We're bidding on a grid operator's tender for a bare quadcopter frame, for long power-line inspection and survey flights. Their own workshop fits the motors, propellers, batteries and electronics. Plan on 300 frames a year. Crews work out of a van, so the arms and the landing gear must come off, and the batteries must change, without tools. At acceptance they'll take any spare arm and try it on any corner of any frame, with no adjusting. Paint colour doesn't count there, but the pilot must be able to tell front from back in the air.

The motors sit on a 1200 mm diagonal and turn propellers of up to 30 inches at 1800 to 4500 rpm. They are up to 90 mm across and at least 40 mm from mounting face to propeller. They bolt on with four M4 on a 32 mm circle or four M3 on a 30 mm circle, and some add six M3 on a 60 mm circle. Two 25 Ah packs go inside, each 210 x 90 x 70 mm and 2.8 kg. The boards need four M3 on a 45 mm square. The satellite receiver also sits inside and must see the sky. Wires stay covered all the way to the motors, and rain stays out of the electronics. Under the middle hangs 6 kg of payload, up to 260 mm tall, on four M4 in an 80 mm square. It mustn't touch the ground even in a hard landing.

The bare frame should weigh 1.5 kg and stand within 1.1 m square and 600 mm high, without propellers. Take-off mass is 15 kg. The acceptance tests are 120 N upward on all four motor seats at once, a 3 g landing, and a touchdown at 1 m/s. Nothing may stay bent afterwards.

---

I begin with the loads. At 15 kg each rotor carries 147 N / 4 = 37 N, so I take 40 N for hover. A full yaw command can put nearly all the weight on one diagonal, about 74 N a rotor, and I take 80 N. The proof load is 120 N. A 3 g landing puts 15 x 9.81 x 3 / 4 = 110 N on each of four feet.

The propellers set the plan. On a 1200 mm diagonal, neighbouring rotors stand 849 mm apart, so 762 mm propellers pass with 87 mm between their tips. Inward, the blades come within 219 mm of the centre. A body 365 mm across stays clear of them, and the arms lie underneath.

## A shell that can't carry its own arms

Two flat plates with tubes clamped between them would be simple. But the packs are bulky and rain must stay out, so the plates would need a hood nearly as large as a body, with four seals round the tubes, and the hood would carry nothing. I choose a closed lens with a flat belly and four hollow shoulders that reach out to the arm joints.

Carbon laminate is the light way to build it, and would reach 1.5 kg. Two body halves, a lid and eight motor-pod halves make 11 shells a frame, or 3,300 lay-ups a year. I take vacuum-formed ASA instead: 1.1 mm for the body, 0.9 for the lid and 0.8 for the pods. It stands weather and lets the satellite signal through. The price is mass.

ASA is also soft. A shoulder of about 33 mm radius and 1.1 mm wall has I = π x 33³ x 1.1 = 124,000 mm⁴. With E near 2 GPa, the shoulder alone would let the rotor rise 3 mm or more in hover, and it would creep. So metal takes the bending. In each shoulder stands a rib of 1.0 mm 5052 sheet; 0.8 mm would buckle below the proof load. At proof load it brings 120 N x 458 mm = 55 N m to the body. Over the 95 mm between hatch and belly that is a pair of 580 N forces, a push above and a pull below.

The push goes into a flat 1.2 mm ring of 6061-T6 bonded under the hatch's ledge. Its bore has four flats, 263 mm across, so it is widest where the ribs push. The pull goes across the belly through a routed 7075-T6 cross, with ribs 6 mm high and 1.5 thick on a foot of 9 x 0.8 mm. That is about 15 mm², so 39 MPa in plain tension. The same plate holds the threads for payload, boards and gear. Glass tapes tie each rib to its arm socket and bridge the body's seam.

## Getting two packs through the hatch

Lying flat side by side, the packs measure 210 x 180 mm. Their corners reach 138 mm from the centre, and the hatch's radius is 137. Stood on edge they measure 210 x 140 mm, go in one by one, and reach up under the dome with about 2.6 mm left at the worst corner. They rest on two cradles, bent from 1.2 mm 5052 sheet, with foam pads, under buckled straps. The cradles' posts stand on the landing gear's studs, so pack weight goes straight down into the gear.

The lid has a bought brass hinge and a bought toggle latch. Its rim presses on about 1,090 mm² of firm EPDM sponge; at 63 kPa that is 69 N, which keeps the latch tight. A 2.5 mm lip round the hatch turns back water that passes the sponge. Two cords stop the open lid.

## Arms that fit any corner

A folding arm needs a hinge that stays with the frame, a way for the wires round it, and still a second joint to take the arm off. I use a plug. At proof the joint carries 120 N x 259 mm = 31 N m. A turned pilot, 43 mm across and 30 long, takes this in the socket's bore. Its 0.08 mm of play lets the rotor move about 0.08 / 28 x 259 = 0.7 mm. A hand-tightened M48 x 1.5 collar draws the joint home, and an O-ring under it brakes the thread.

A 3 mm key in the socket must enter a slot in the pilot. A rolled arm stops 11 mm short, while the collar's thread reaches only 9 mm, so it can't be screwed on wrongly. All four arms are alike, paint included. Red ones in front would fit the rear as well and mislead the pilot, so the arms are white, and the front half of body and lid is masked off and sprayed red.

The tube is drawn 6061-T6, 40 x 0.5 mm: 31 N m over 605 mm³ gives 51 MPa. A milled mount in its end reaches under the motor, and the motor's inner screws pass through it and the phenolic plate. The formed pod round it is only a fairing. The plate's top lies 4 mm above the arm's axis, so a 40 mm motor carries its blades 11.5 mm over the pod's rim. The wires run through shoulder, coupling and tube, and come up through a notch in the plate. They pass a grommet at each pod, and one in the belly takes the payload's leads.

## Legs that give

A stiff leg that sinks 10 mm would stop a 1 m/s touchdown with about 1.8 kN in all. I let two arches spring instead. They are flat-oval 7075-T6 tube, 16 x 10 x 1 mm, bent before ageing. I estimate 30 mm of sink at 3 g, and 43 mm with 160 N a foot at 1 m/s. At the stud the 3 g load bends the arch with 110 N x 244 mm = 27 N m. The drilled section has 79 mm³, so that is 340 MPa. Four wing nuts free the whole gear. Epoxy plugs round the studs keep the nuts from flattening the tube. The skids are 10 x 0.7 mm tube, pinched in milled tees.

## Order of building

The floor plate, ribs and lower tapes go into the lower half, the ring and upper tapes into the upper. The halves are bonded, and the sockets are set in a jig, because the jig is what makes arms interchangeable. Gear, cradles and lid follow. Arms are built on the bench. In service, an arm, the gear or a pack comes away by hand; sliding or removing a skid needs a key.

## What I can promise

- Volume, 300 a year: met by forming, sheet work and ordinary machining.
- Tool-free gear and packs: met. Tool-free arms: met for the joint itself; the frame has no plug for the motor wires, so the workshop must fit one at each joint.
- Any arm on any corner: to be tested. The arms are alike by design, but the jigs have to prove it on the first frames.
- Front from back: met. The front half of body and lid is red, and with four white arms it doesn't matter which arm sits where.
- Motor diagonal, propellers and motor patterns: met. A 90 mm motor has 2.5 mm all round in the pod's 95 mm mouth. The six outer screws hold only in the plate, so the inner four must always be fitted.
- Packs and boards: met, with 2.6 mm left over the packs and four M3 threads on a 45 mm square.
- Payload: the pattern is met. The belly stands 342 mm up, and an estimated 299 after 43 mm of sink, against 260; a drop test has to confirm that. The payload's top must fit the 110 mm between the arches and leave room for the cable grommet.
- Sky view: met under the middle of the lid, with only plastic overhead, but the receiver has no mount of its own there, and one must be added. Covered wires: met. Rain: to be tested.
- Size: met, 956 mm square and 516 high against 1,100 and 600.
- Mass: missed, about 1.77 kg against 1.5. Will the buyer take that, or pay for carbon in all but the lid, which must let the satellite signal through? With 5.6 kg of packs and 6 kg of payload, 1.63 kg of the 15 is left for motors, propellers and electronics; the buyer must say whether that's enough.
- 120 N on four seats: to be tested, with motors or rigid dummies fitted. Ribs of 0.8 mm sheet would buckle at an estimated 104 N a rotor; the 1.0 mm ribs bear at least 104 x (1.0 / 0.8)² = 162 N. One arm must not be loaded alone with the gear bolted down: that would overload a floor plate of 6061-T6, and I have no figure for 7075-T6 yet; it must be worked out before release.
- 3 g landing: to be tested. I estimate 213 MPa in the floor plate and 260 in one corner of it, where 7075-T6 yields above 450. Cradles of 0.6 mm would bear 181, close to yield; those of 1.2 mm bear at most half of that, 91.
- 1 m/s touchdown: to be tested. 160 N a foot is 1.45 times the 3 g load, so the arches bear 340 x 1.45 = 493 MPa at the stud holes, over the 450 I can count on. They may stay bent, and need a sleeve or a thicker wall there before the drop test. A floor plate of 6061-T6 and cradles of 0.6 mm would stay bent too. The 7075-T6 plate bears 260 x 1.45 = 377 MPa, still below its yield. The 1.2 mm cradles bear 181 x 1.45 / 2 = 131 MPa, where 5052-H32 yields at 160 or more.

Other weak spots remain. The ribs' buckling load is only an estimate, so the 120 N test must watch them. At full yaw they should bear at least 162 / 80 = 2.0 times the load, where flight structure should have 1.5 and 0.8 mm ribs would have 1.3. The loaded frame's lowest modes lie at roughly 10 to 30 Hz, and the slowest rotor turns at 30 Hz, so the first ground run must look for resonance. A skid's long tip bears about 70 N: 70 x 294 mm over 44.5 mm³ is 460 MPa. A 3 g landing on the tips brings 110 N or more, so the skids need a thicker wall or a shorter overhang. The open lid bears wind, but may be marked by a hand's push of 25 N; it needs wider pads under the cords' eyes or a thicker wall.

## Next

The model below gives each piece one colour, so it shows body and lid white all over. Release waits for both steps.

1. Strengthen arches, skids and lid, add a mount for the receiver and work out what the floor plate bears from one loaded arm. Then run the load, drop, rain, arm-swap and resonance tests.
2. Settle the mass with the buyer before forming tools are ordered.

design.py (build123d, millimetres) builds the pieces and their assembly, and ends with product, the parts list, where each made piece names the folder of its shop programs. Its other words: bodies: what moves as one, the first standing still; joins: how the copies of a body hold; joints: a tree, each at 0 in the pose drawn; after: joints that move first; holds_by: the pair that keeps a setting, or hand, or load; flexible: thin and springy; order: each copy with the way it comes from, and how far; show: about six seconds of the product at work; set: formed after fitting; comes_out: pulls right out; slack: loose by nature, but captive; slings: cloth or cord fast to two bodies; bends: pressed aside as the other moves; in_place: wound, tied or threaded where it sits; carries: the load of its use; yearly: how many are made in a year; spec: the ratings, loads, sizes and flows of such a product; aside: pushed off its place meanwhile; tools: tool points with their payload. Part 1 of 2:

FILE: design.py
"""Airframe of a 1200 mm X quadcopter, as it is sold: without motors, propellers, packs and electronics."""

import functools
import math

from build123d import *


# ---- Layout
DIAGONAL = 1200
ARM_HEIGHT = 393  # the arms' axes above the floor; the body's heights count from here
ARM_ANGLES = (225, 315, 45, 135)  # the two front arms first
FRONT, REAR = 270, 90  # hinge side and latch side
GLUE = 0.1  # bond line of epoxy, on etched and primed faces, and in the seams between the shells' trimmed edges
RAW_GLUE = 0.2  # bond line on a raw tube or a formed skin; between skin and metal the adhesive is elastic (structural polyurethane)
CHAMFER = 0.5  # lead-ins

# ---- Body
WALL = 1.1  # of the vacuum-formed skin
PARTING = -2.5  # the seam between the halves, at the waist, filled and dressed under the paint
TAPE_W, TAPE_T = 20, 0.25  # glass tape, laid in epoxy across the inside of the seam
TAPE_END, TIP_TAPE_L = 317, 40  # all tapes lap the socket; a strip above and below ties it to the shoulder rib
CROWN_TOP = 122.5
CROWN_R = 201  # one sphere runs over the lid and the body's rim
WAIST_D = 365
WAIST_R = 35
BELLY = -51
BELLY_FLAT_D = 228
SHOULDER_D = 48  # at the tip
SHOULDER_END = 323.5
SHOULDER_ROWS = [(140, 38, 33), (175, 38, 33), (205, 37.5, 32.5), (235, 36, 31.5), (260, 32, 29.5), (283, 26.5, 26), (302, SHOULDER_D / 2, SHOULDER_D / 2)]  # from the centre, half width, half height
SHOULDER_BLEND = 26
LEDGE, LEDGE_R = 50.5, 2  # the lid's seat, formed with the upper half
LIP_H, LIP_R, PAN_H = 2.5, 6, 8  # the rain lip: what stays of a pan with sides at 45 degrees once the hatch is cut
HATCH_D = 274  # the packs go in one by one
CROWN_CENTRE = CROWN_TOP - CROWN_R

RING_T, RING_D, RING_BORE = 1.2, 305, 275  # bonded under the ledge
RING_FLATS = 263  # across the bore's four flats: the ring is widest where the ribs push on it
WEB_T, WEB_TOE, WEB_KNEE, WEB_KNEE_R, WEB_END = 1, 70, (132, -22), 40, 300  # from the body's centre; the knee clears deck and packs
WEB_FLANGE_L, WEB_FLANGE_W = 20, 10  # under the ring
WEB_WINDOWS = [(176, 42), (222, 42), (263, 32), (300, 34)]  # place and diameter; the last is open toward the socket, for the leads

# ---- Lid, gasket and tethers
LID_WALL = 0.9
LID_GAP = 1  # the gasket fills it
LID_OPEN = 110
LID_DRAWN = -0.1  # the latch draws the lid so much deeper as it passes dead centre
LID_RIM = LEDGE + LID_GAP
LID_D = 2 * math.sqrt(CROWN_R**2 - (LID_RIM - CROWN_CENTRE) ** 2)
GASKET_T, GASKET_W = 1.5, 7  # the lid's rim squeezes it by a third, with 70 N or more
CORD_D, KNOT_D, CORD_HOLE, CORD_BEND = 1.5, 4, 2, 5
EYE_D, EYE_T, EYE_UP, EYE_DROP = 6, 3, 24, 5.7  # inside the lid, up the slope from the seam
EYE_PAD_D, EYE_PAD_T = 24, 1.5
TETHER_ANGLES, ANCHOR_R = (38, 142), 144  # a cord beyond each end of the packs; the holes in the ledge are sealed round the cords

# ---- Hinge: brass butt hinge 30 x 22, folded shut on the ledge; only its knuckle shows
HINGE_L, HINGE_W, HINGE_T = 30, 22, 0.9
KNUCKLE_D, HINGE_PIN_D, KNUCKLE_ROOM = 3.6, 1.8, 0.2
HINGE_HOLE, HINGE_SINK, HINGE_HOLE_X, HINGE_HOLE_PITCH = 2.8, 4.6, 6.6, 20
HINGE_SET_IN = 1  # the pin behind the lid's edge
SUNK_RIVET, LEAF_POCKET_D, BLOCK_GRIP = 2.5, 4.5, 2
BLOCK_TAIL_H = 0.8  # the set heads in the hinge's block stay clear of the lid
HINGE_NOTCH_L, HINGE_NOTCH_W, HINGE_NOTCH_R = 34, 6, 2
HINGE_RIVET, HINGE_RIVET_UP, HINGE_RIVET_PITCH = 2, 17, 18  # through lid and backing, set further up the slope to clear the leaf
HINGE_BACKING_L, HINGE_BACKING_W, HINGE_BACKING_T, HINGE_BLOCK_H = 70, 28, 1.5, 5

# ---- Latch and keeper: toggle latch 40 x 15 with its catch plate
LATCH_L, LATCH_W, LATCH_T = 40, 15, 0.8
LATCH_DROP = 8  # the lever's pivot below the seam
LATCH_HOLES = (-6.5, -17)  # from the lever's pivot
LATCH_RIVET, LATCH_HOLE = 2.5, 2.7
LATCH_OPEN = 130
BASE_L, BASE_W, BASE_EAR = 21, 7.5, 2.7
LEVER_W, LEVER_PIVOT_Z, LEVER_R, LEVER_PIN_D = 9.4, 5, 3.8, 2
BAIL_D, BAIL_Z, BAIL_BACK, BAIL_REACH = 1.8, 3.6, 4, 15  # shut, the bail pulls along a line under the lever's pivot, past dead centre
KEEPER_L, KEEPER_HOLE_X, KEEPER_HOLE_PITCH = 9.5, 6, 8.5
HOOK_W, HOOK_Z = 7.5, 5  # the crown falls away, so the level bail lies high in the hook
LATCH_BACKING, LATCH_BACKING_T, LATCH_BACKING_UP = (24, 12), 2.4, 2  # spreads the rivets' load inside
KEEPER_BACKING, KEEPER_BACKING_T, KEEPER_BACKING_UP, BACKING_R = (17, 18), 1.8, 2.5, 2
RIVET_PLAY = 0.1

# ---- Arm coupling; lengths count outward from the joint face
JOINT = 341  # the joint face from the centre
THREAD_D, THREAD_PITCH, THREAD_L = 48, 1.5, 10  # M48 x 1.5
THREAD_CHAMFER = 1.1
PILOT_D, PILOT_PLAY, PILOT_L = 43, 0.08, 30
MOUTH_D, MOUTH_ANGLE = 44.2, 20  # the socket's lead-in is wider than the fitted O-ring
THIN = 0.8  # wall of the sleeves
BAND_W = 5  # thick band that is tapped for the radial screws
SOCKET_NECK_D, SOCKET_RING_W = 45.4, 1.5
SOCKET_SCREWS, SPIGOT_SCREWS = -34, 22
RADIAL_SCREW, RADIAL_HOLE, RADIAL_CORE, RADIAL_COUNT = 2.5, 2.7, 2.05, 4
RADIAL_SCREW_L = 4  # set in the wet adhesive; the tips end flush in the cable way
FLANGE_D, FLANGE_T = 45.8, 2.5
SEAL_BORE, SEAL_CORD, SEAL_AT = 40, 1.5, -4.5  # O-ring 40 x 1.5; it crosses neither key nor slot
GROOVE_D, GROOVE_W = 40.6, 2
LOCK_BORE, LOCK_CORD = 45, 2  # O-ring 45 x 2 in the socket's neck: it brakes the collar and keeps rain off the thread
KEY_D, KEY_L, KEY_PLAY, KEY_LEAD = 3, 4, 0.1, 1
KEY_SHANK, KEY_SINK = 2, 3.2  # the key's shoulder seats in the bore, and its shank is riveted flush outside
KEY_AT = -20.5  # in the socket: a rolled arm stops on it 11 short, and the collar's thread reaches only 9
COLLAR_D, COLLAR_L, COLLAR_LIP, COLLAR_CHAMFER = 52, 22, 2.5, 1.5
COLLAR_PLAY = 0.6  # over the radial screws' heads and over the thread's crest
COLLAR_MOUTH_L, COLLAR_RELIEF_L = 8, 3
FLUTES, FLUTE_D, FLUTE_DEPTH, FLUTE_L = 20, 8, 0.7, 18
COLLAR_TURNS = 6
ARM_PULL = 60

# ---- Arm tube, pod and motor plate
TUBE_D, TUBE_WALL = 40, 0.5
TUBE_END = -54  # from the rotor's axis: the tube runs right through the neck
POD_WALL = 0.8
POD_PARTING, POD_TAPE_W = -1, 10  # the seam is dressed under the paint, and taped inside right under the plate
POD_D, POD_BARREL_R, POD_WAIST = 107, 170, -2
POD_TOP, POD_TOP_R, POD_MOUTH_D = 32.5, 3, 95
POD_BOTTOM, POD_BOTTOM_R, POD_VENT_D, POD_SLANT = -33, 7, 86, 5.5  # the lower rim is deepest at the arm
NECK_W, NECK_H, NECK_BLEND = 50, 45.5, 6
NECK_START, NECK_TAPER, CUFF_L = -98, 12, 10
LEAD_HOLE, GROMMET_D, GROMMET_BORE, GROMMET_FLANGE, GROMMET_SKIN = 16, 21, 12, 2, 0.8  # blind grommet, pierced for the leads
GROMMET_PANEL = 1.5
PLATE_T, PLATE_TOP = 2, 4
PLATE_D = 104.8  # trapped between the pod's halves
PLATE_RIVET_X = 21.5  # two flush rivets hold it to the mount
PLATE_CENTRE_D = 22
PLATE_NOTCH_D, PLATE_NOTCH_AT = 40, 46.5  # for the motor's leads and its cooling air
MOTOR_HOLES = [(4.2, 32, (45, 135, 225, 315)), (3.2, 30, (0, 90, 180, 270)), (3.2, 60, (45, 90, 135, 225, 270, 315))]  # hole, circle, angles from the arm: M4 and M3 motor patterns

MOUNT_PLUG_L, MOUNT_PLUG_R, MOUNT_LEAD = 18, 6.5, 0.3
MOUNT_SCREWS = (-61, -68)  # from below, inside the neck: they clock the mount and keep it in
HUB_T, HUB_W, HUB_FLARE, HUB_CORNER, HUB_NOSE_W = 2, 37, (-16, -6), 13, 8
RIB_T, RIB_Y, RIB_BOTTOM = 1.5, 17, -10.5  # the ribs lie under the edges of the plate's notch, and pass through the neck
RIB_TAPER = (-18, -4)  # they run out short of the motor's screws
CUTTER_R = 3.2  # inside corners of milled pieces

# ---- Landing gear
ARCH_W, ARCH_T, ARCH_WALL = 16, 10, 1  # one flat-oval section down to the feet
ARCH_Y = 63
ARCH_FLAT = 104  # half of the straight under the belly
ARCH_KNEE, ARCH_KNEE_R, ARCH_THIGH = 26, 50, 26
ARCH_BOW, ARCH_BOW_R = 52, 290
ARCH_SPLAY, ARCH_SPLAY_R = 16, 200
SKID_D, SKID_WALL, SKID_L, SKID_EDGE = 10, 0.7, 660, 0.2
SKID_AHEAD = 62  # the skids slide in their clamps: set here toward the hinge, they can as well reach so far toward the latch
SKID_PULL = 500  # drawn right out, for packing
TEE_D, TEE_L, TEE_PLAY, TEE_ROOT_R = 14, 20, 0.1, 4
TEE_SHOULDER = 10.5  # from the skid's axis, along the leg
TEE_PLUG_L, TEE_HOLLOW_D, TEE_HOLLOW_L = 16, 6, 19
LUG_X, LUG_BOTTOM, LUG_TOP, TEE_SLIT = 10.8, -3.5, 5, 1  # the ring is slit through a lug at its side
PINCH_X, PINCH_SCREW_L, PINCH_SEAT_D = 8.3, 8, 6  # an M2.5 screw from below draws the slit shut; a polyamide patch locks it
GEAR_BOLT_X, GEAR_BOLT, GEAR_BOLT_L, GEAR_HOLE = 86, 3, 35, 3.4  # studs through the arches, fixed in the floor plate by thread glue and their posts; a polyamide patch locks each wing nut
CRUSH_PLUG_L = 12  # fills the arch round each stud
WING_SPAN, WING_H, WING_T, WING_BOSS_D, WING_NOSE_D, WING_BOSS_H = 17, 8.5, 1.6, 6.5, 5.5, 2.6

# ---- Inside the body
FLOOR_H, FLOOR_RIB_T, FLOOR_FOOT_W, FLOOR_FOOT_T = 6, 1.5, 9, 0.8
BOARD_PITCH, BOARD_SCREW, BOARD_BOSS_D = 45, 3, 6  # 45 x 45 M3 for power board and flight controller; the speed controllers lie in the shoulders
PORT_X = 38  # a grommet for the payload's leads
PAYLOAD_PITCH, PAYLOAD_THREAD, PAYLOAD_HOLE, PAYLOAD_BOSS_D = 80, 4, 4.5, 8  # four M4 in the floor plate, between the arches; nothing stands out of the belly
POST_D, POST_L, POST_STUD_L, DECK_SCREW_L = 6, 20, 4, 6  # on the studs, so that the packs stand right over the gear; with thread glue
PACKS, PACK_PLAY = (210, 140), 2.5  # two packs of 210 x 90 x 70, side by side and on edge: they reach up through the hatch
DECK_T, BEND_R = 1.2, 1
DECK_X, DECK_FLANGE_H, DECK_RELIEF = 61.5, 6, 3  # a cradle under each end of the packs; the boards are reached between the two
FENCE_H, END_FENCE_L, SIDE_FENCE_L = 12, 130, 32
DECK_WINDOW_D, DECK_WINDOW_PITCH = 24, 30  # three, between the posts
STRAP_W, STRAP_T, STRAP_X = 20, 0.8, 72.5  # across both packs, a loop of 480, between the cradle's flange and its posts
BUCKLE_L, BUCKLE_WIRE = 10, 2
PACK_PAD, PACK_PAD_T, PACK_PAD_X, PACK_PAD_HOLE = (32, PACKS[1]), 3, 80, 7  # keeps the packs off the screw heads

BUTTON_HEADS = {2.5: (4.7, 1.4, 1.5), 3: (5.7, 1.65, 2)}  # ISO 7380: diameter, height, key
PITCHES = {2.5: 0.45, 3: 0.5, 4: 0.7}  # ISO metric coarse

# ---- Sizes that follow from those above
LOW, HIGH = (Align.CENTER, Align.CENTER, Align.MIN), (Align.CENTER, Align.CENTER, Align.MAX)
SOCKET_SLEEVE_D = SHOULDER_D - 2 * (WALL + RAW_GLUE)
TAPED = WALL + TAPE_T + 2 * GLUE  # skin, tape and both bond lines
SOCKET_BAND_D = SHOULDER_D - 2 * TAPED
SOCKET_SHOULDER = SHOULDER_END + RAW_GLUE - JOINT
SOCKET_END = SOCKET_SCREWS - BAND_W / 2
SPIGOT_SLEEVE_D = TUBE_D - 2 * (TUBE_WALL + RAW_GLUE)
SPIGOT_END = SPIGOT_SCREWS + BAND_W / 2
COLLAR_END = FLANGE_T + COLLAR_LIP
COLLAR_MOUTH = COLLAR_END - COLLAR_L
TUBE_L = DIAGONAL / 2 + TUBE_END - JOINT - FLANGE_T
CUFF_D = TUBE_D + 2 * (RAW_GLUE + POD_WALL)
RING_BOTTOM = LEDGE - WALL - RAW_GLUE - RING_T
FLOOR = BELLY + WALL + RAW_GLUE
FLOOR_TOP = FLOOR + FLOOR_H
DECK_TOP = FLOOR_TOP + POST_L + DECK_T
ARCH_AXIS = BELLY - ARCH_T / 2
GEAR_BOLTS = [(x, y) for y in (-ARCH_Y, ARCH_Y) for x in (-GEAR_BOLT_X, GEAR_BOLT_X)]
PAYLOAD_HOLES, BOARD_HOLES = ([(x * pitch / 2, y * pitch / 2) for y in (-1, 1) for x in (-1, 1)] for pitch in (PAYLOAD_PITCH, BOARD_PITCH))
BELLY_HOLES = [(GEAR_HOLE, GEAR_BOLTS), (PAYLOAD_HOLE, PAYLOAD_HOLES), (LEAD_HOLE, [(PORT_X, 0)])]
FLOOR_THREADS = [(GEAR_BOLT, GEAR_BOLTS), (PAYLOAD_THREAD, PAYLOAD_HOLES), (BOARD_SCREW, BOARD_HOLES)]
DECKS = [Rot(0, 0, turn) * Pos(0, 0, DECK_TOP - DECK_T) for turn in (180, 0)]
ARMS = [Rot(0, 0, angle) for angle in ARM_ANGLES]
WEB_SIDE = FLOOR_RIB_T / 2 + GLUE + WEB_T / 2  # each shoulder rib laps the outer side of a beam of the floor plate
WEBS = [arm * Pos(0, side * WEB_SIDE + WEB_T / 2, 0) * Rot(90, 0, 0) for arm, side in zip(ARMS, (1, -1, 1, -1))]
COUPLING = Location(Plane((JOINT, 0, 0), x_dir=(0, 0, 1), z_dir=(1, 0, 0)))  # Z runs out along the arm, X is up


def radial(z, d):
    """The seats of the radial screws on a diameter d, at z along the coupling; each Z points out."""
    return [Rot(0, 0, 360 * k / RADIAL_COUNT) * Pos(d / 2, 0, z) * Rot(0, 90, 0) for k in range(RADIAL_COUNT)]


SHOULDER_SCREWS = [arm * COUPLING * seat for arm in ARMS for seat in radial(SOCKET_SCREWS, SHOULDER_D)]


def crown(side, angle):
    """A place on the crown's sphere, at an angle from its top: Z points out, X up the slope."""
    return Pos(0, 0, CROWN_CENTRE) * Rot(0, 0, side + 180) * Rot(0, -angle, 0) * Pos(0, 0, CROWN_R)


def slope(across, height=0):
    """The angle at the crown's centre of a point that lies beside and above a place on the crown."""
    return math.degrees(math.atan2(across, CROWN_R + height))


SEAM = math.degrees(math.acos((LEDGE + LID_GAP / 2 - CROWN_CENTRE) / CROWN_R))

# One leaf lies on the ledge, the other under the block of the lid's backing.
HINGE_PIN = Vector(0, HINGE_SET_IN - LID_D / 2, LEDGE + KNUCKLE_D / 2)
BODY_LEAF = Pos(0, HINGE_PIN.Y, LEDGE) * Rot(0, 0, FRONT)
LID_LEAF = BODY_LEAF * Pos(0, 0, KNUCKLE_D) * Rot(0, 180, 0)
LEAF_GRIP = round(HINGE_T + LEDGE - RING_BOTTOM, 1)
BODY_LEAF_RIVETS, LID_LEAF_RIVETS = ([leaf * Pos(side * HINGE_HOLE_X, y * HINGE_HOLE_PITCH / 2, HINGE_T) for y in (-1, 1)] for leaf, side in ((BODY_LEAF, -1), (LID_LEAF, 1)))
HINGE_BACKING_SEAT = crown(FRONT, SEAM - slope(HINGE_RIVET_UP))
HINGE_RIVETS = [HINGE_BACKING_SEAT * Pos(0, 0, -CROWN_R) * Rot(y * slope(HINGE_RIVET_PITCH / 2), 0, 0) * Pos(0, 0, CROWN_R) for y in (-1, 1)]
HINGE_GRIP = round(LID_WALL + GLUE + HINGE_BACKING_T, 1)

# The keeper stands where the shut bail bears on its hook.
LATCH_MIDDLE = -sum(LATCH_HOLES) / 2
LATCH_ANGLE = SEAM + slope(LATCH_DROP + LATCH_MIDDLE)
BAIL_L = BAIL_BACK + BAIL_REACH - BAIL_D / 2
BAIL_PIVOT_R = math.hypot(LATCH_MIDDLE - BAIL_BACK, CROWN_R + BAIL_Z)
BAIL_END_R = math.hypot(KEEPER_HOLE_X - BAIL_D / 2, CROWN_R + HOOK_Z)
BAIL_SPAN = math.degrees(math.acos((BAIL_PIVOT_R**2 + BAIL_END_R**2 - BAIL_L**2) / (2 * BAIL_PIVOT_R * BAIL_END_R)))
KEEPER_ANGLE = LATCH_ANGLE - slope(LATCH_MIDDLE - BAIL_BACK, BAIL_Z) - BAIL_SPAN - slope(KEEPER_HOLE_X - BAIL_D / 2, HOOK_Z)
LATCH_SEAT, KEEPER_SEAT = crown(REAR, LATCH_ANGLE), crown(REAR, KEEPER_ANGLE)
LATCH = LATCH_SEAT * Pos(LATCH_MIDDLE, 0, 0)
KEEPER = KEEPER_SEAT * Pos(-KEEPER_HOLE_X, 0, 0)
BAIL_PIVOT = (LATCH * Pos(-BAIL_BACK, 0, BAIL_Z)).position
BAIL_WAY = (KEEPER * Pos(BAIL_D / 2, 0, HOOK_Z)).position - BAIL_PIVOT
BAIL = Location(Plane(BAIL_PIVOT, x_dir=BAIL_WAY, z_dir=BAIL_WAY.cross(Vector(1, 0, 0)))) * Pos(BAIL_BACK, 0, -BAIL_Z)
LATCH_RIVETS = [LATCH * Pos(x, 0, LATCH_T) for x in LATCH_HOLES]
KEEPER_RIVETS = [KEEPER_SEAT * Pos(0, y * KEEPER_HOLE_PITCH / 2, LATCH_T) for y in (-1, 1)]
LATCH_GRIP, KEEPER_GRIP = round(LATCH_T + WALL + LATCH_BACKING_T, 1), round(LATCH_T + LID_WALL + KEEPER_BACKING_T, 1)

TETHERS = [Rot(0, 0, angle) for angle in TETHER_ANGLES]
EYE_SEAT = crown(0, SEAM - slope(EYE_UP))
ANCHORS = [tuple((place * Pos(ANCHOR_R, 0)).position)[:2] for place in TETHERS]

# An arch runs from its middle over a knee and a bow; below the bow the leg splays away from the other arch.
LEG_LEAN = ARCH_KNEE + ARCH_BOW
BOW_END = Vector(ARCH_FLAT, 0, 0) + Vector(0, 0, -ARCH_KNEE_R) + Vector(ARCH_THIGH, 0, ARCH_KNEE_R - ARCH_BOW_R).rotate(Axis.Y, ARCH_KNEE) + Vector(0, 0, ARCH_BOW_R).rotate(Axis.Y, LEG_LEAN)
SPLAY_END = BOW_END + (Vector(0, ARCH_SPLAY_R, 0) + Vector(0, -ARCH_SPLAY_R, 0).rotate(Axis.Z, ARCH_SPLAY)).rotate(Axis.Y, LEG_LEAN)
LEG_WAY = Vector(1, 0, 0).rotate(Axis.Z, ARCH_SPLAY).rotate(Axis.Y, LEG_LEAN)
LEG_L = (TEE_D / 2 - ARM_HEIGHT - ARCH_AXIS - SPLAY_END.Z) / LEG_WAY.Z - TEE_SHOULDER
FOOT = SPLAY_END + LEG_WAY * (LEG_L + TEE_SHOULDER) + Vector(0, ARCH_Y, ARCH_AXIS)
ARCHES = [Rot(0, 0, turn) * Pos(0, ARCH_Y, ARCH_AXIS) for turn in (180, 0)]
TEES = [Pos(x * FOOT.X, y * FOOT.Y, FOOT.Z) * Rot(0, x * (LEG_LEAN - 90), 0) * Rot(0, 0, 90 - 90 * y) for y in (-1, 1) for x in (-1, 1)]
TEE_PLUG = Rot(ARCH_SPLAY, 0, 0) * Pos(0, 0, TEE_SHOULDER)
PLUG_W, PLUG_T = ARCH_W - 2 * (ARCH_WALL + RAW_GLUE), ARCH_T - 2 * (ARCH_WALL + RAW_GLUE)
PINCH_SEAT = Pos(PINCH_X, 0, LUG_TOP - PINCH_SCREW_L) * Rot(180, 0, 0)


# ---- Shells


def lens(inset):
    """The round body with its crown, inset from the outer skin."""
    waist_x = WAIST_D / 2 - WAIST_R
    waist = Vector(waist_x, CROWN_CENTRE + math.sqrt((CROWN_R - WAIST_R) ** 2 - waist_x**2))
    rise = waist.Y - BELLY
    bilge_r = ((waist_x - BELLY_FLAT_D / 2) ** 2 + rise**2 - WAIST_R**2) / (2 * (rise - WAIST_R))
    below = waist + (waist - Vector(BELLY_FLAT_D / 2, BELLY + bilge_r)).normalized() * (WAIST_R - inset)
    above = waist + (waist - Vector(0, CROWN_CENTRE)).normalized() * (WAIST_R - inset)
    with BuildPart() as solid:
        with BuildSketch(Plane.XZ):
            with BuildLine():
                flat = Polyline((0, CROWN_TOP - inset), (0, BELLY + inset), (BELLY_FLAT_D / 2, BELLY + inset))
                RadiusArc(flat @ 1, below, inset - bilge_r)
                RadiusArc(below, above, inset - WAIST_R)
                RadiusArc(above, flat @ 0, inset - CROWN_R)
            make_face()
        revolve(axis=Axis.Z)
    return solid.part


def shoulder(inset, end):
    with BuildPart() as solid:
        for x, half_width, half_height in SHOULDER_ROWS:
            with BuildSketch(Plane.YZ.offset(x)):
                Ellipse(half_width - inset, half_height - inset)
        loft()
        with BuildSketch(Plane.YZ.offset(end)):  # the tip is round, for the socket
            Circle(SHOULDER_D / 2 - inset)
        extrude(amount=SHOULDER_ROWS[-1][0] - end)
    return solid.part


@functools.cache
def hull(inset, end):
    """The closed body, its four shoulders reaching to end, inset from the outer skin."""
    with BuildPart() as solid:
        add(lens(inset))
        with Locations(*ARMS):
            add(shoulder(inset, end))
        roots = [e for e in solid.edges().filter_by(GeomType.BSPLINE) if math.hypot((e @ 0.5).X, (e @ 0.5).Y) < WAIST_D / 2 + 1]
        fillet(roots, SHOULDER_BLEND + inset)
    return solid.part


def hull_with_ledge(inset, end):
    """The body without its lid: the crown ends at the ledge, inside which a shallow pan rises."""
    ledge, lip = LEDGE - inset, HATCH_D / 2 + LIP_H - inset * math.tan(math.pi / 8)
    with BuildPart() as solid:
        add(hull(inset, end))
        split(bisect_by=Plane.XY.offset(ledge), keep=Keep.BOTTOM)
        fillet(solid.faces().sort_by(Axis.Z)[-1].edges(), LEDGE_R - inset)
        with Locations((0, 0, ledge)):
            Cone(lip, lip - PAN_H, PAN_H, align=LOW)
        fillet(solid.edges().filter_by(GeomType.CIRCLE).filter_by(lambda e: abs(e.radius - lip) < 1e-6), LIP_R + inset)
        fillet(solid.faces().sort_by(Axis.Z)[-1].edges(), LIP_R - inset)
    return solid.part


def beside_seam(solid, parting, side):
    """What lies above (side 1) or below (side -1) the bond line between two halves."""
    return split(solid, Plane.XY.offset(parting + side * GLUE / 2), keep=Keep.TOP if side > 0 else Keep.BOTTOM, mode=Mode.PRIVATE)


def body_half(side):
    with BuildPart() as half:
        add(hull_with_ledge(0, SHOULDER_END))
        add(hull_with_ledge(WALL, SHOULDER_END + 1), mode=Mode.SUBTRACT)
        with Locations(*SHOULDER_SCREWS):
            Hole(RADIAL_HOLE / 2, RADIAL_SCREW_L)
    return beside_seam(half.part, PARTING, side)


def make_body():
    with BuildPart() as body:
        add(body_half(-1))
        for d, places in BELLY_HOLES:
            with Locations(*[(x, y, BELLY) for x, y in places]):
                Hole(d / 2, 2 * WALL)
    return body.part


LEDGE_HOLES = [(CORD_HOLE, ANCHORS), (SUNK_RIVET + RIVET_PLAY, [(seat.position.X, seat.position.Y) for seat in BODY_LEAF_RIVETS])]


def make_body_top():
    with BuildPart() as top:
        add(body_half(1))
        with Locations((0, 0, LEDGE)):
            Hole(HATCH_D / 2, 2 * PAN_H)
        for d, places in LEDGE_HOLES:
            with Locations(*[(x, y, LEDGE) for x, y in places]):
                Hole(d / 2, 2 * WALL)
        with Locations(*LATCH_RIVETS):
            Hole((LATCH_RIVET + RIVET_PLAY) / 2, LATCH_GRIP)
    return top.part


def make_seam_tape():
    """As laid, from one socket round the waist to the next."""
    with BuildPart() as tape:
        add(hull(WALL + GLUE, TAPE_END))
        add(hull(WALL + GLUE + TAPE_T, TAPE_END + 1), mode=Mode.SUBTRACT)
        with Locations((0, 0, PARTING)):
            Box(JOINT, JOINT, TAPE_W, align=(Align.MIN, Align.MIN, Align.CENTER), rotation=(0, 0, ARM_ANGLES[0]), mode=Mode.INTERSECT)
        with Locations(*SHOULDER_SCREWS):
            Hole(RADIAL_HOLE / 2, RADIAL_SCREW_L)
    return tape.part


def make_tip_tape():
    """An extra ply in the shoulder's tip, as laid: it takes the arm's bending from the socket to the rib."""
    with BuildPart() as tape:
        add(shoulder(WALL + GLUE, TAPE_END))
        add(shoulder(WALL + GLUE + TAPE_T, TAPE_END + 1), mode=Mode.SUBTRACT)
        with Locations((TAPE_END - TIP_TAPE_L, 0, 0)):
            Box(2 * TIP_TAPE_L, TAPE_W, SHOULDER_D, align=(Align.MIN, Align.CENTER, Align.MIN), mode=Mode.INTERSECT)
        with Locations(COUPLING * radial(SOCKET_SCREWS, SHOULDER_D)[0]):
            Hole(RADIAL_HOLE / 2, RADIAL_SCREW_L)
    return tape.part


def make_hatch_ring():
    """Keeps the opening round while the four shoulder ribs push on it."""
    with BuildPart() as ring:
        Cylinder(RING_D / 2, RING_T, align=LOW)
        with BuildSketch():
            Circle(RING_BORE / 2)
            Rectangle(RING_FLATS, RING_FLATS, rotation=ARM_ANGLES[0], mode=Mode.INTERSECT)
        extrude(amount=RING_T, mode=Mode.SUBTRACT)
        for d, places in LEDGE_HOLES:
            with Locations(*places):
                Hole(d / 2)
    return ring.part


WEB_TOP = RING_BOTTOM - GLUE - WEB_T - BEND_R
WEB_FLANGE = ((WEB_KNEE[0] + WEB_FLANGE_L / 2, WEB_TOP), 90, WEB_FLANGE_L, WEB_FLANGE_W)


def shoulder_rib_flat():
    """X runs out along the arm and Y up; the edges follow the inside of belly, shoulder, tip tapes and crown."""
    upright = Plane(WEBS[0])
    skin, taped = (upright.to_local_coords(solid & upright * Rectangle(DIAGONAL, DIAGONAL)) for solid in (hull(WALL + RAW_GLUE, SHOULDER_END), ARMS[0] * shoulder(TAPED, SHOULDER_END)))
    with BuildSketch() as tape_room:
        with Locations((TAPE_END - TIP_TAPE_L / 2, 0)):
            Rectangle(TIP_TAPE_L + 2, 2 * SHOULDER_D)
        add(taped.face(), mode=Mode.SUBTRACT)
    sole = FLOOR + FLOOR_FOOT_T + GLUE
    with BuildSketch() as flat:
        Polygon((WEB_TOE, sole), (WEB_END, sole), (WEB_END, WEB_TOP), (WEB_KNEE[0], WEB_TOP), WEB_KNEE, (WEB_TOE, FLOOR_TOP), align=None)
        fillet(flat.vertices().sort_by_distance(WEB_KNEE)[0], WEB_KNEE_R)
        add(skin.face(), mode=Mode.INTERSECT)
        add(tape_room.sketch, mode=Mode.SUBTRACT)
        for x, d in WEB_WINDOWS:
            with Locations((x, 0)):
                Circle(d / 2, mode=Mode.SUBTRACT)
    return flat.sketch


def make_shoulder_rib():
    """Bonded in along both edges, it takes the arm's bending to the hatch ring above and the floor plate below."""
    return bent(shoulder_rib_flat(), WEB_T, [WEB_FLANGE])


def hinge_notch():
    with BuildSketch() as notch:
        with Locations((0, HINGE_PIN.Y)):
            RectangleRounded(HINGE_NOTCH_L, HINGE_NOTCH_W, HINGE_NOTCH_R)
    return notch.sketch


def make_lid():
    with BuildPart() as lid:
        add(lens(0))
        add(lens(LID_WALL), mode=Mode.SUBTRACT)
        split(bisect_by=Plane.XY.offset(LID_RIM))
        with BuildSketch(Plane.XY.offset(LID_RIM)):
            add(hinge_notch())
        extrude(amount=HINGE_NOTCH_W, mode=Mode.SUBTRACT)
        with Locations(*HINGE_RIVETS):
            Hole((HINGE_RIVET + RIVET_PLAY) / 2, HINGE_GRIP)
        with Locations(*KEEPER_RIVETS):
            Hole((LATCH_RIVET + RIVET_PLAY) / 2, KEEPER_GRIP)
    return lid.part


def make_gasket():
    """The latch's spring: firm, low-set EPDM sponge, ASTM D1056 2A3 (63 to 91 kPa). Open at the hinge, where the gutter drains."""
    outer = math.ceil(LID_D) / 2
    with BuildPart() as gasket:
        with BuildSketch():
            Circle(outer)
            Circle(outer - GASKET_W, mode=Mode.SUBTRACT)
            with Locations((0, -outer)):
                Rectangle(HINGE_NOTCH_L, 4 * GASKET_W, mode=Mode.SUBTRACT)
        extrude(amount=GASKET_T)
    return gasket.part


CROWN_BELOW = Pos(0, 0, -CROWN_R) * Rot(90, 0, 0)  # the crown's centre, seen from a place on it


def backing(size, shift, wall, depth, holes, rivet):
    """A plate under a place on the crown, shifted up the slope: domed for bonding to the inside of the wall, flat at depth."""
    with BuildPart() as plate:
        with BuildSketch(Plane.XY.offset(-depth)):
            with Locations((shift, 0)):
                RectangleRounded(*size, BACKING_R)
        extrude(amount=depth)
        with Locations(CROWN_BELOW):
            Sphere(CROWN_R - wall - GLUE, mode=Mode.INTERSECT)
        with Locations(*holes):
            Hole((rivet + 2 * RIVET_PLAY) / 2, 2 * depth)
    return plate.part


def make_hinge_backing():
    """An oval doubler inside the lid, with a level block for the leaf."""
    with BuildPart() as plate:
        with BuildSketch(Plane(HINGE_BACKING_SEAT)):
            Ellipse(HINGE_BACKING_W / 2, HINGE_BACKING_L / 2)
        extrude(amount=-HINGE_BACKING_W)
        with Locations(HINGE_BACKING_SEAT * CROWN_BELOW):
            Sphere(CROWN_R - HINGE_GRIP, mode=Mode.SUBTRACT)
        split(bisect_by=Plane(LID_LEAF), keep=Keep.BOTTOM)
        with Locations(LID_LEAF * Pos(HINGE_W / 4, 0, 0)):
            Box(HINGE_W / 2, HINGE_L, HINGE_BLOCK_H, align=HIGH)
        with Locations(HINGE_BACKING_SEAT * CROWN_BELOW):
            Sphere(CROWN_R - LID_WALL - GLUE, mode=Mode.INTERSECT)
        with Locations(*[seat * Pos(0, 0, -BLOCK_GRIP - HINGE_W) * Rot(180, 0, 0) for seat in LID_LEAF_RIVETS]):
            CounterBoreHole(SUNK_RIVET / 2 + RIVET_PLAY, LEAF_POCKET_D / 2, HINGE_W, 2 * HINGE_W)
        with Locations(*HINGE_RIVETS):
            Hole(HINGE_RIVET / 2 + RIVET_PLAY, HINGE_GRIP + 1)
    return plate.part


def make_keeper_backing():
    return backing(KEEPER_BACKING, KEEPER_BACKING_UP, LID_WALL, LID_WALL + KEEPER_BACKING_T, [(0, y * KEEPER_HOLE_PITCH / 2) for y in (-1, 1)], LATCH_RIVET)


def make_latch_backing():
    return backing(LATCH_BACKING, LATCH_BACKING_UP, WALL, WALL + LATCH_BACKING_T, [(x + LATCH_MIDDLE, 0) for x in LATCH_HOLES], LATCH_RIVET)


def make_tether_eye():
    """A pad, domed for bonding inside the lid; its lug stands in the plane of the cord's pull."""
    depth = LID_WALL + EYE_PAD_T
    with BuildPart() as eye:
        with Locations((0, 0, -depth)):
            Cylinder(EYE_PAD_D / 2, depth, align=LOW)
        with Locations(CROWN_BELOW):
            Sphere(CROWN_R - LID_WALL - GLUE, mode=Mode.INTERSECT)
        with BuildSketch(Plane.YZ):
            with Locations((0, -depth)):  # gusset
                Trapezoid(3 * EYE_D, EYE_DROP - depth, 30, rotation=180, align=(Align.CENTER, Align.MIN))
            with Locations((0, -EYE_DROP)):
                Circle(EYE_D / 2)
                Circle(CORD_HOLE / 2, mode=Mode.SUBTRACT)
        extrude(amount=EYE_T / 2, both=True)
    return eye.part


def make_tether():
    """Knotted under the hatch ring and behind its eye."""
    anchor, eye = Pos(ANCHOR_R, 0, LEDGE), EYE_SEAT * Pos(0, 0, -EYE_DROP)
    opened = HINGE_PIN + ((TETHERS[0] * eye).position - HINGE_PIN).rotate(Axis.X, LID_OPEN)
    taut = (opened - (TETHERS[0] * anchor).position).length
    sunk = math.sqrt(KNOT_D**2 - CORD_HOLE**2) / 2
    knots = [Pos(ANCHOR_R, 0, RING_BOTTOM - sunk), eye * Pos(-EYE_T / 2 - sunk, 0, 0) * Rot(0, 90, 0)]
    levels = [LEDGE + CORD_BEND + 0.5 + k * (2 * CORD_BEND + 1) for k in range(4)]
    turn = eye.position.X - (levels[3] - eye.position.Z) / math.tan(math.radians(SEAM - slope(EYE_UP)))

    def folds(inner):
        return [(x, 0, z) for z, ends in zip(levels, [(ANCHOR_R, inner), (inner, turn), (turn, inner), (inner, turn)]) for x in ends]

    spare = FilletPolyline(anchor.position, *folds(0), eye.position, radius=CORD_BEND).wire().length - taut
    with BuildPart() as cord:
        with BuildLine() as path:
            FilletPolyline(knots[0].position, *folds(spare / 4), knots[1].position, radius=CORD_BEND)
        with BuildSketch(Plane(knots[0])):
            Circle(CORD_D / 2)
        sweep(path=path.line)
        with Locations(*knots):
            Sphere(KNOT_D / 2)
    return cord.part


# ---- Inside the body


def floor_grid(width, bosses):
    """A cross under the arms, and a tie on each side through the gear's studs, at one width, with (diameter, places) bosses."""
    tip = (GEAR_BOLT_X + ARCH_Y) / 2
    with BuildSketch(mode=Mode.PRIVATE) as bay:
        Polygon((0, 0), (tip, -tip), (GEAR_BOLT_X, -ARCH_Y), (GEAR_BOLT_X, ARCH_Y), (tip, tip), align=None)
    frame = offset(bay.sketch, width / 2) - offset(bay.sketch, -width / 2)
    with BuildSketch() as grid:
        with PolarLocations(0, 2):
            add(frame)
        for d, places in bosses:
            with Locations(*places):
                Circle(d / 2)
        fillet(corners(grid), CUTTER_R)
    return grid.sketch


def corners(sketch):
    """The sharp corners of a sketch that is being built."""
    def sharp(vertex):
        ways = [edge.tangent_at(end) for edge in sketch.edges() for end in (0, 1) if (edge @ end - vertex.center()).length < 1e-4]
        return ways[0].cross(ways[1]).length > 0.01

    return [vertex for vertex in sketch.vertices() if sharp(vertex)]


def floor_foot():
    return floor_grid(FLOOR_FOOT_W, [])


def floor_ribs():
    return floor_grid(FLOOR_RIB_T, [(POST_D + 1, GEAR_BOLTS), (PAYLOAD_BOSS_D, PAYLOAD_HOLES), (BOARD_BOSS_D, BOARD_HOLES)])


def make_floor_plate():
    """Ties opposite shoulders together, and carries gear, packs and payload."""
    with BuildPart() as plate:
        extrude(floor_foot(), amount=FLOOR_FOOT_T)
        extrude(floor_ribs(), amount=FLOOR_H)
        for d, places in FLOOR_THREADS:
            with Locations(*places):
                Hole(d / 2)
    return plate.part


# Where the deck's flanges leave its flat: the middle of the edge, the way out, the length and the height (down, if negative).
DECK_FLAT = (DECK_X + BEND_R, PACKS[0] / 2 + PACK_PLAY - BEND_R, PACKS[1] / 2 + PACK_PLAY - BEND_R)
SIDE_FENCE_X = DECK_FLAT[0] + DECK_RELIEF + SIDE_FENCE_L / 2
DECK_FLANGES = [
    ((DECK_FLAT[0], 0), 180, 2 * (DECK_FLAT[2] - DECK_RELIEF), -DECK_FLANGE_H),
    ((SIDE_FENCE_X, -DECK_FLAT[2]), 270, SIDE_FENCE_L, FENCE_H),
    ((DECK_FLAT[1], 0), 0, END_FENCE_L, FENCE_H),
    ((SIDE_FENCE_X, DECK_FLAT[2]), 90, SIDE_FENCE_L, FENCE_H),
]


def deck_flat():
    with BuildSketch() as flat:
        Polygon(*[(Pos(at) * Rot(0, 0, out) * Pos(0, end * length / 2)).position for at, out, length, _ in DECK_FLANGES for end in (-1, 1)], align=None)
        with Locations(*GEAR_BOLTS):
            Circle(GEAR_HOLE / 2, mode=Mode.SUBTRACT)
        with Locations((GEAR_BOLT_X, 0)), GridLocations(0, DECK_WINDOW_PITCH, 1, 3):
            Circle(DECK_WINDOW_D / 2, mode=Mode.SUBTRACT)
    return flat.sketch


def flange(length, height, thickness):
    """Bent up from the edge x = 0 of a sheet that lies about z = 0."""
    outer = BEND_R + thickness
    with BuildPart() as lip:
        with BuildSketch(Plane.XZ):
            with Locations((0, outer - thickness / 2)):
                Circle(outer)
                Circle(BEND_R, mode=Mode.SUBTRACT)
                Rectangle(outer, outer, align=(Align.MIN, Align.MAX), mode=Mode.INTERSECT)
            with Locations((BEND_R, outer - thickness / 2)):
                Rectangle(thickness, height - outer, align=(Align.MIN, Align.MIN))
        extrude(amount=length / 2, both=True)
        fillet(lip.edges().filter_by(Axis.X).group_by(Axis.Z)[-1], BACKING_R)
    return lip.part


def bent(flat, thickness, flanges):
    with BuildPart() as sheet:
        extrude(flat, amount=thickness, dir=(0, 0, 1))
        for at, out, length, height in flanges:
            with Locations(Pos(*at, thickness / 2) * Rot(0, 0, out) * Rot(0 if height > 0 else 180, 0, 0)):
                add(flange(length, abs(height), thickness))
    return sheet.part


def make_deck():
    """Fences hold the packs at the end and on both sides."""
    return bent(deck_flat(), DECK_T, DECK_FLANGES)


def make_pack_pad():
    with BuildPart() as pad:
        with BuildSketch():
            RectangleRounded(*PACK_PAD, BACKING_R)
        extrude(amount=PACK_PAD_T)
        with Locations(*[(GEAR_BOLT_X - PACK_PAD_X, y) for y in (-ARCH_Y, ARCH_Y)]):
            Hole(PACK_PAD_HOLE / 2)
    return pad.part


def make_strap():
    span = PACKS[1] + 2 * (PACK_PLAY + DECK_T)
    with BuildPart() as strap:
        with BuildSketch(Plane.YZ):
            with Locations((0, FENCE_H / 2)):
                Rectangle(span + 2 * STRAP_T, FENCE_H + 2 * STRAP_T)
                Rectangle(span, FENCE_H, mode=Mode.SUBTRACT)
            with Locations((0, FENCE_H + 1.5 * STRAP_T)):
                Rectangle(span, STRAP_T)
        extrude(amount=STRAP_W / 2, both=True)
        with BuildSketch(Plane.XY.offset(FENCE_H + STRAP_T)):
            with Locations((0, span / 2 - BUCKLE_L)):
                RectangleRounded(STRAP_W + 2 * BUCKLE_WIRE, BUCKLE_L, BUCKLE_WIRE)
                Rectangle(STRAP_W - 1, BUCKLE_L - 2 * BUCKLE_WIRE, mode=Mode.SUBTRACT)
        extrude(amount=BUCKLE_WIRE)
    return strap.part


# ---- Arm coupling


def turned(profile):
    """A ring about Z from (diameter, z) corners."""
    with BuildPart() as ring:
        with BuildSketch(Plane.XZ):
            with BuildLine():
                Polyline(*[(d / 2, z) for d, z in profile], close=True)
            make_face()
        revolve(axis=Axis.Z)
    return ring.part


SOCKET_BORE = SHOULDER_D - 2 * RADIAL_SCREW_L
MOUTH_L = (MOUTH_D - PILOT_D) / 2 / math.tan(math.radians(MOUTH_ANGLE))
SOCKET_THREAD = [(THREAD_D - 2 * THREAD_CHAMFER, 0), (THREAD_D, -THREAD_CHAMFER), (THREAD_D, -THREAD_L)]
SOCKET_NECK = [(SOCKET_NECK_D, -THREAD_L), (SOCKET_NECK_D, SOCKET_SHOULDER + SOCKET_RING_W), (SHOULDER_D, SOCKET_SHOULDER + SOCKET_RING_W)]
SOCKET_WAIST = (PILOT_D + 2 * THIN, SOCKET_END + BAND_W + 1, KEY_AT - KEY_D)  # a groove for adhesive between the sleeve's two lands
SOCKET_BAND = [(SOCKET_BAND_D - 2 * CHAMFER, SOCKET_END), (SOCKET_BAND_D, SOCKET_END + CHAMFER), (SOCKET_BAND_D, SOCKET_WAIST[2])]  # the inner land lies on the tapes
SOCKET_SLEEVE = [*SOCKET_BAND, (SOCKET_SLEEVE_D, SOCKET_WAIST[2]), (SOCKET_SLEEVE_D, SOCKET_SHOULDER), (SHOULDER_D, SOCKET_SHOULDER)]
SOCKET_INSIDE = [(MOUTH_D, 0), (PILOT_D, -MOUTH_L), (PILOT_D, SOCKET_END + BAND_W + 1), (SOCKET_BORE, SOCKET_END + BAND_W), (SOCKET_BORE, SOCKET_END)]
KEY_SEAT = radial(KEY_AT, SOCKET_SLEEVE_D)[0]
KEY_GRIP = (SOCKET_SLEEVE_D - math.sqrt(PILOT_D**2 - KEY_D**2)) / 2
KEY_HEAD = [(KEY_SHANK, -KEY_GRIP), (KEY_D, -KEY_GRIP), (KEY_D, -KEY_L), (0, -KEY_L)]


def make_socket():
    waist_d, start, end = SOCKET_WAIST
    with BuildPart() as socket:
        add(turned(SOCKET_THREAD + SOCKET_NECK + SOCKET_SLEEVE[::-1] + SOCKET_INSIDE[::-1]))
        with BuildSketch(Plane.XY.offset(start)):
            Circle(SHOULDER_D / 2)
            Circle(waist_d / 2, mode=Mode.SUBTRACT)
        extrude(amount=end - start, mode=Mode.SUBTRACT)
        with Locations(KEY_SEAT):
            CounterSinkHole((KEY_SHANK + RIVET_PLAY) / 2, KEY_SINK / 2, KEY_L, counter_sink_angle=90)
        with Locations(*radial(SOCKET_SCREWS, SOCKET_BAND_D)):
            Hole(RADIAL_SCREW / 2, RADIAL_SCREW_L)
    return socket.part


def make_key():
    """A shouldered pin, as riveted into the socket's wall over a horn in the bore."""
    return turned([(0, 0), (KEY_SINK, 0), (KEY_SHANK, (KEY_SHANK - KEY_SINK) / 2), *KEY_HEAD])


SPIGOT_D = PILOT_D - PILOT_PLAY
SPIGOT_BORE = TUBE_D - 2 * RADIAL_SCREW_L

SPIGOT_PILOT = [(SPIGOT_D - CHAMFER, -PILOT_L), (SPIGOT_D, 2 * CHAMFER - PILOT_L), (SPIGOT_D, 0), (FLANGE_D, 0)]
SPIGOT_SLEEVE = [(SPIGOT_SLEEVE_D - 2 * CHAMFER, SPIGOT_END), (SPIGOT_SLEEVE_D, SPIGOT_END - CHAMFER), (SPIGOT_SLEEVE_D, FLANGE_T), (FLANGE_D, FLANGE_T)]
SPIGOT_INSIDE = [
    (SPIGOT_D - 2 * THIN, -PILOT_L), (SPIGOT_D - 2 * THIN, SEAL_AT - GROOVE_W - 1), (GROOVE_D - 2 * THIN, SEAL_AT - GROOVE_W), (GROOVE_D - 2 * THIN, 0),
    (SPIGOT_SLEEVE_D - 2 * THIN, 1), (SPIGOT_SLEEVE_D - 2 * THIN, SPIGOT_END - BAND_W - 1), (SPIGOT_BORE, SPIGOT_END - BAND_W), (SPIGOT_BORE, SPIGOT_END),
]
KEY_SLOT_W, KEY_SLOT_END = KEY_D + KEY_PLAY, KEY_AT + CHAMFER


def make_spigot():
    with BuildPart() as spigot:
        add(turned(SPIGOT_PILOT + SPIGOT_SLEEVE[::-1] + SPIGOT_INSIDE[::-1]))
        with BuildSketch(Plane.XY.offset(SEAL_AT)):
            Circle(FLANGE_D / 2)
            Circle(GROOVE_D / 2, mode=Mode.SUBTRACT)
        extrude(amount=GROOVE_W / 2, both=True, mode=Mode.SUBTRACT)
        with BuildSketch(Plane.YZ):  # the key's slot keeps the motor upright
            SlotCenterPoint((0, -PILOT_L), (0, KEY_SLOT_END), KEY_SLOT_W)
            with Locations((0, -PILOT_L)):
                RegularPolygon(KEY_SLOT_W / 2 + KEY_LEAD, 4)
        extrude(amount=FLANGE_D, mode=Mode.SUBTRACT)
        with Locations(*radial(SPIGOT_SCREWS, SPIGOT_SLEEVE_D)):
            Hole(RADIAL_SCREW / 2, RADIAL_SCREW_L)
    return spigot.part


COLLAR_THREAD = (COLLAR_MOUTH + COLLAR_MOUTH_L, FLANGE_T - COLLAR_RELIEF_L)
COLLAR_CLEAR_D, COLLAR_BORE = THREAD_D + COLLAR_PLAY, TUBE_D + 2 * BUTTON_HEADS[RADIAL_SCREW][1] + COLLAR_PLAY
COLLAR_MOUTH_END = [(COLLAR_D - 2 * CHAMFER, COLLAR_MOUTH), (COLLAR_D, COLLAR_MOUTH + CHAMFER)]
COLLAR_LIP_END = [(COLLAR_D - 2 * COLLAR_CHAMFER, COLLAR_END), (COLLAR_D, COLLAR_END - COLLAR_CHAMFER)]
COLLAR_INSIDE = [
    (COLLAR_CLEAR_D + 2 * CHAMFER, COLLAR_MOUTH), (COLLAR_CLEAR_D, COLLAR_MOUTH + 2 * CHAMFER), (COLLAR_CLEAR_D, COLLAR_THREAD[0] - COLLAR_PLAY / 2),
    (THREAD_D, COLLAR_THREAD[0]), (THREAD_D, COLLAR_THREAD[1]), (COLLAR_CLEAR_D, COLLAR_THREAD[1]),
    (COLLAR_CLEAR_D, FLANGE_T), (COLLAR_BORE, FLANGE_T), (COLLAR_BORE, COLLAR_END),
]
FLUTE_CIRCLE_R = (COLLAR_D + FLUTE_D) / 2 - FLUTE_DEPTH


def make_collar():
    with BuildPart() as collar:
        add(turned(COLLAR_MOUTH_END + COLLAR_LIP_END[::-1] + COLLAR_INSIDE[::-1]))
        with BuildSketch(Plane.XY.offset(COLLAR_MOUTH)):
            with PolarLocations(FLUTE_CIRCLE_R, FLUTES):
                Circle(FLUTE_D / 2)
        extrude(amount=FLUTE_L, mode=Mode.SUBTRACT)
    return collar.part


# ---- Arm


TUBE_HOLES = [*radial(SPIGOT_SCREWS - FLANGE_T, TUBE_D), *[radial(TUBE_L + x - TUBE_END, TUBE_D)[2] for x in MOUNT_SCREWS]]


def make_arm_tube():
    with BuildPart() as tube:
        with BuildSketch():
            Circle(TUBE_D / 2)
            Circle(TUBE_D / 2 - TUBE_WALL, mode=Mode.SUBTRACT)
        extrude(amount=TUBE_L)
        with Locations(*TUBE_HOLES):
            Hole(RADIAL_HOLE / 2, 2 * TUBE_WALL)
    return tube.part


POD_UNDERSIDE = Plane(Pos(0, 0, POD_BOTTOM) * Rot(0, -POD_SLANT, 0))
LEAD_SEAT = Pos(TUBE_END, 0, 0) * Rot(0, -90, 0)
HUB_TOP, BULKHEAD, HUB_END = PLATE_TOP - PLATE_T, TUBE_END + GROMMET_PANEL, PLATE_NOTCH_AT - PLATE_NOTCH_D / 2
PLATE_RIVETS = [(x, 0) for x in (-PLATE_RIVET_X, PLATE_RIVET_X)]


def from_below(depth):
    """The seats of the mount's screws, at a depth under the arm's axis; each Z points down."""
    return [Pos(x, 0, -depth) * Rot(180, 0, 0) for x in MOUNT_SCREWS]


def motor_holes(patterns):
    return [(d, [(Rot(0, 0, angle) * Pos(circle / 2, 0)).position for angle in angles]) for d, circle, angles in patterns]


def hub_outline():
    """The mount seen from above, from behind the bulkhead to the nose."""
    side = [(TUBE_END, TUBE_D), (BULKHEAD, TUBE_D), (BULKHEAD, RIB_Y), (HUB_FLARE[0], RIB_Y), (HUB_FLARE[1], HUB_W / 2), (HUB_CORNER, HUB_W / 2), (HUB_END, HUB_NOSE_W / 2)]
    with BuildSketch() as outline:
        Polygon(*[(x, -y) for x, y in side], *side[::-1], align=None)
        fillet([v for v in outline.vertices() if abs(v.Y) < TUBE_D / 2], CUTTER_R)
    return outline.sketch


def hub_window():
    """Between the ribs, under the plate's notch: the leads come up here."""
    with BuildSketch() as window:
        with Locations((-PLATE_NOTCH_AT, 0)):
            Circle(PLATE_NOTCH_D / 2)
        with Locations((BULKHEAD, 0)):
            Rectangle(PLATE_NOTCH_D, 2 * (RIB_Y - RIB_T), align=(Align.MIN, Align.CENTER), mode=Mode.INTERSECT)
        fillet(corners(window), CUTTER_R)
    return window.sketch


def plug_hollow():
    """The plug's bore, with a flat pad for the screws along its bottom."""
    with BuildSketch() as hollow:
        Circle(SPIGOT_SLEEVE_D / 2 - THIN)
        with Locations((0, -SPIGOT_BORE / 2)):
            Rectangle(TUBE_D, TUBE_D, align=(Align.CENTER, Align.MAX), mode=Mode.SUBTRACT)
        fillet(corners(hollow), MOUNT_PLUG_R)
    return hollow.sketch


def make_motor_mount():
    """Takes the motor's screws straight into the tube: plug, bulkhead, two ribs and a hub under the plate."""
    under = HUB_TOP - HUB_T
    with BuildPart() as mount:
        with BuildSketch(Plane.XY.offset(RIB_BOTTOM)):
            add(hub_outline())
            add(hub_window(), mode=Mode.SUBTRACT)
        extrude(amount=HUB_TOP - RIB_BOTTOM)
        with Locations((-PLATE_NOTCH_AT, 0, under)):
            Box(POD_D, 2 * (RIB_Y - RIB_T), TUBE_D, align=(Align.MIN, Align.CENTER, Align.MAX), mode=Mode.SUBTRACT)
        with BuildSketch(Plane.XZ):
            Polygon((RIB_TAPER[0], RIB_BOTTOM), (POD_D, RIB_BOTTOM), (POD_D, under), (RIB_TAPER[1], under), align=None)
        extrude(amount=TUBE_D, both=True, mode=Mode.SUBTRACT)
        with BuildSketch(Plane.YZ.offset(TUBE_END)):  # it is cut from round bar
            Circle(TUBE_D / 2)
        extrude(amount=POD_D, mode=Mode.INTERSECT)
        with BuildSketch(Plane.YZ.offset(TUBE_END)):
            Circle(TUBE_D / 2)
        extrude(amount=GROMMET_PANEL)
        with BuildSketch(Plane.YZ.offset(TUBE_END)):
            Circle(SPIGOT_SLEEVE_D / 2)
            add(plug_hollow(), mode=Mode.SUBTRACT)
        extrude(amount=-MOUNT_PLUG_L)
        chamfer(mount.faces().sort_by(Axis.X)[0].outer_wire().edges(), MOUNT_LEAD)
        with Locations(LEAD_SEAT):
            Hole(LEAD_HOLE / 2, 2 * GROMMET_PANEL)
        for d, places in [(PLATE_CENTRE_D, [(0, 0)]), (SUNK_RIVET + RIVET_PLAY, PLATE_RIVETS), *motor_holes(MOTOR_HOLES[:2])]:
            with Locations(*places):
                Hole(d / 2)
        with Locations(*from_below(SPIGOT_SLEEVE_D / 2)):
            Hole(RADIAL_SCREW / 2, RADIAL_SCREW_L)
    return mount.part


def barrel(inset):
    """The pod without its neck, inset from the outer skin."""
    with BuildPart() as solid:
        with BuildSketch(Plane.XZ):
            with Locations((POD_D / 2 - POD_BARREL_R, POD_WAIST)):
                Circle(POD_BARREL_R - inset)
            with Locations((0, POD_TOP - inset)):
                Rectangle(POD_D, POD_D, align=(Align.MIN, Align.MAX), mode=Mode.INTERSECT)
        revolve(axis=Axis.Z)
        split(bisect_by=POD_UNDERSIDE.offset(inset))
        fillet(solid.faces().sort_by(Axis.Z)[0].edges(), POD_BOTTOM_R - inset)
        fillet(solid.faces().sort_by(Axis.Z)[-1].edges(), POD_TOP_R - inset)
    return solid.part


@functools.cache
def nacelle(inset, end):
    """The closed pod with its neck, the cuff reaching to end, inset from the outer skin."""
    with BuildPart() as solid:
        add(barrel(inset))
        with BuildSketch(Plane.YZ.offset(NECK_START + CUFF_L + NECK_TAPER)):
            Ellipse(NECK_W / 2 - inset, NECK_H / 2 - inset, rotation=180)
        extrude(amount=POD_D / 2)
        fillet([e for e in solid.edges(Select.LAST).filter_by(GeomType.BSPLINE) if abs((e @ 0.5).Z) < NECK_H / 2 + 1], NECK_BLEND + inset)
        for x, share in ((0, 0), (0.35, 0.25), (0.7, 0.8), (1, 1)):  # the neck swells out of the cuff
            with BuildSketch(Plane.YZ.offset(NECK_START + CUFF_L + x * NECK_TAPER)):
                Ellipse(*[((1 - share) * CUFF_D + share * full) / 2 - inset for full in (NECK_W, NECK_H)])
        loft()
        with BuildSketch(Plane.YZ.offset(end)):
            Circle(CUFF_D / 2 - inset)
        extrude(amount=NECK_START + CUFF_L - end)
    return solid.part


def pod_half(side):
    with BuildPart() as half:
        add(nacelle(0, NECK_START))
        add(nacelle(POD_WALL, NECK_START - 1), mode=Mode.SUBTRACT)
    return beside_seam(half.part, POD_PARTING, side)


def make_pod():
    with BuildPart() as pod:
        add(pod_half(-1))
        with Locations(POD_UNDERSIDE):
            Hole(POD_VENT_D / 2, POD_BOTTOM_R)
    return pod.part


def make_pod_top():
    with BuildPart() as top:
        add(pod_half(1))
        with Locations((0, 0, POD_TOP)):
            Hole(POD_MOUTH_D / 2, POD_TOP_R)
    return top.part


def make_pod_tape():
    """As laid, round the barrel and along both sides of the neck."""
    with BuildPart() as tape:
        add(nacelle(POD_WALL + GLUE, NECK_START))
        add(nacelle(POD_WALL + GLUE + TAPE_T, NECK_START - 1), mode=Mode.SUBTRACT)
        with Locations((NECK_START + CUFF_L + NECK_TAPER + 1, 0, HUB_TOP - GLUE)):
            Box(2 * POD_D, 2 * POD_D, POD_TAPE_W, align=(Align.MIN, Align.CENTER, Align.MAX), mode=Mode.INTERSECT)
    return tape.part


def make_motor_plate():
    """Lies bonded on the mount's hub, which sets it level."""
    with BuildPart() as plate:
        with BuildSketch():
            Circle(PLATE_D / 2)
            with PolarLocations(PLATE_NOTCH_AT, 2):
                Circle(PLATE_NOTCH_D / 2, mode=Mode.SUBTRACT)
        extrude(amount=PLATE_T)
        for d, places in [(PLATE_CENTRE_D, [(0, 0)]), *motor_holes(MOTOR_HOLES)]:
            with Locations(*places):
                Hole(d / 2)
        with Locations(*[(x, y, PLATE_T) for x, y in PLATE_RIVETS]):
            CounterSinkHole((SUNK_RIVET + RIVET_PLAY) / 2, HINGE_SINK / 2, counter_sink_angle=90)
    return plate.part


# ---- Landing gear


def make_arch():
    """A spring: at its studs it comes back from 39 N m, a touchdown of 15 kg at 1 m/s."""
    with BuildPart() as arch:
        with BuildLine(Plane.XZ) as upper:
            flat = Line((0, 0), (ARCH_FLAT, 0))
            knee = JernArc(flat @ 1, flat % 1, ARCH_KNEE_R, -ARCH_KNEE)
            thigh = Line(knee @ 1, knee @ 1 + (knee % 1) * ARCH_THIGH)
            JernArc(thigh @ 1, thigh % 1, ARCH_BOW_R, -ARCH_BOW)
        with BuildLine() as lower:
            TangentArc(SPLAY_END, BOW_END, tangent=-LEG_WAY)
            Line(SPLAY_END, SPLAY_END + LEG_WAY * LEG_L)
        with BuildSketch(Plane.YZ):
            SlotOverall(ARCH_W, ARCH_T)
            SlotOverall(ARCH_W - 2 * ARCH_WALL, ARCH_T - 2 * ARCH_WALL, mode=Mode.SUBTRACT)
        sweep(path=Wire(upper.edges() + lower.edges()))
        with Locations((GEAR_BOLT_X, 0)):
            Hole(GEAR_HOLE / 2, ARCH_T)
        mirror(about=Plane.YZ)
    return arch.part
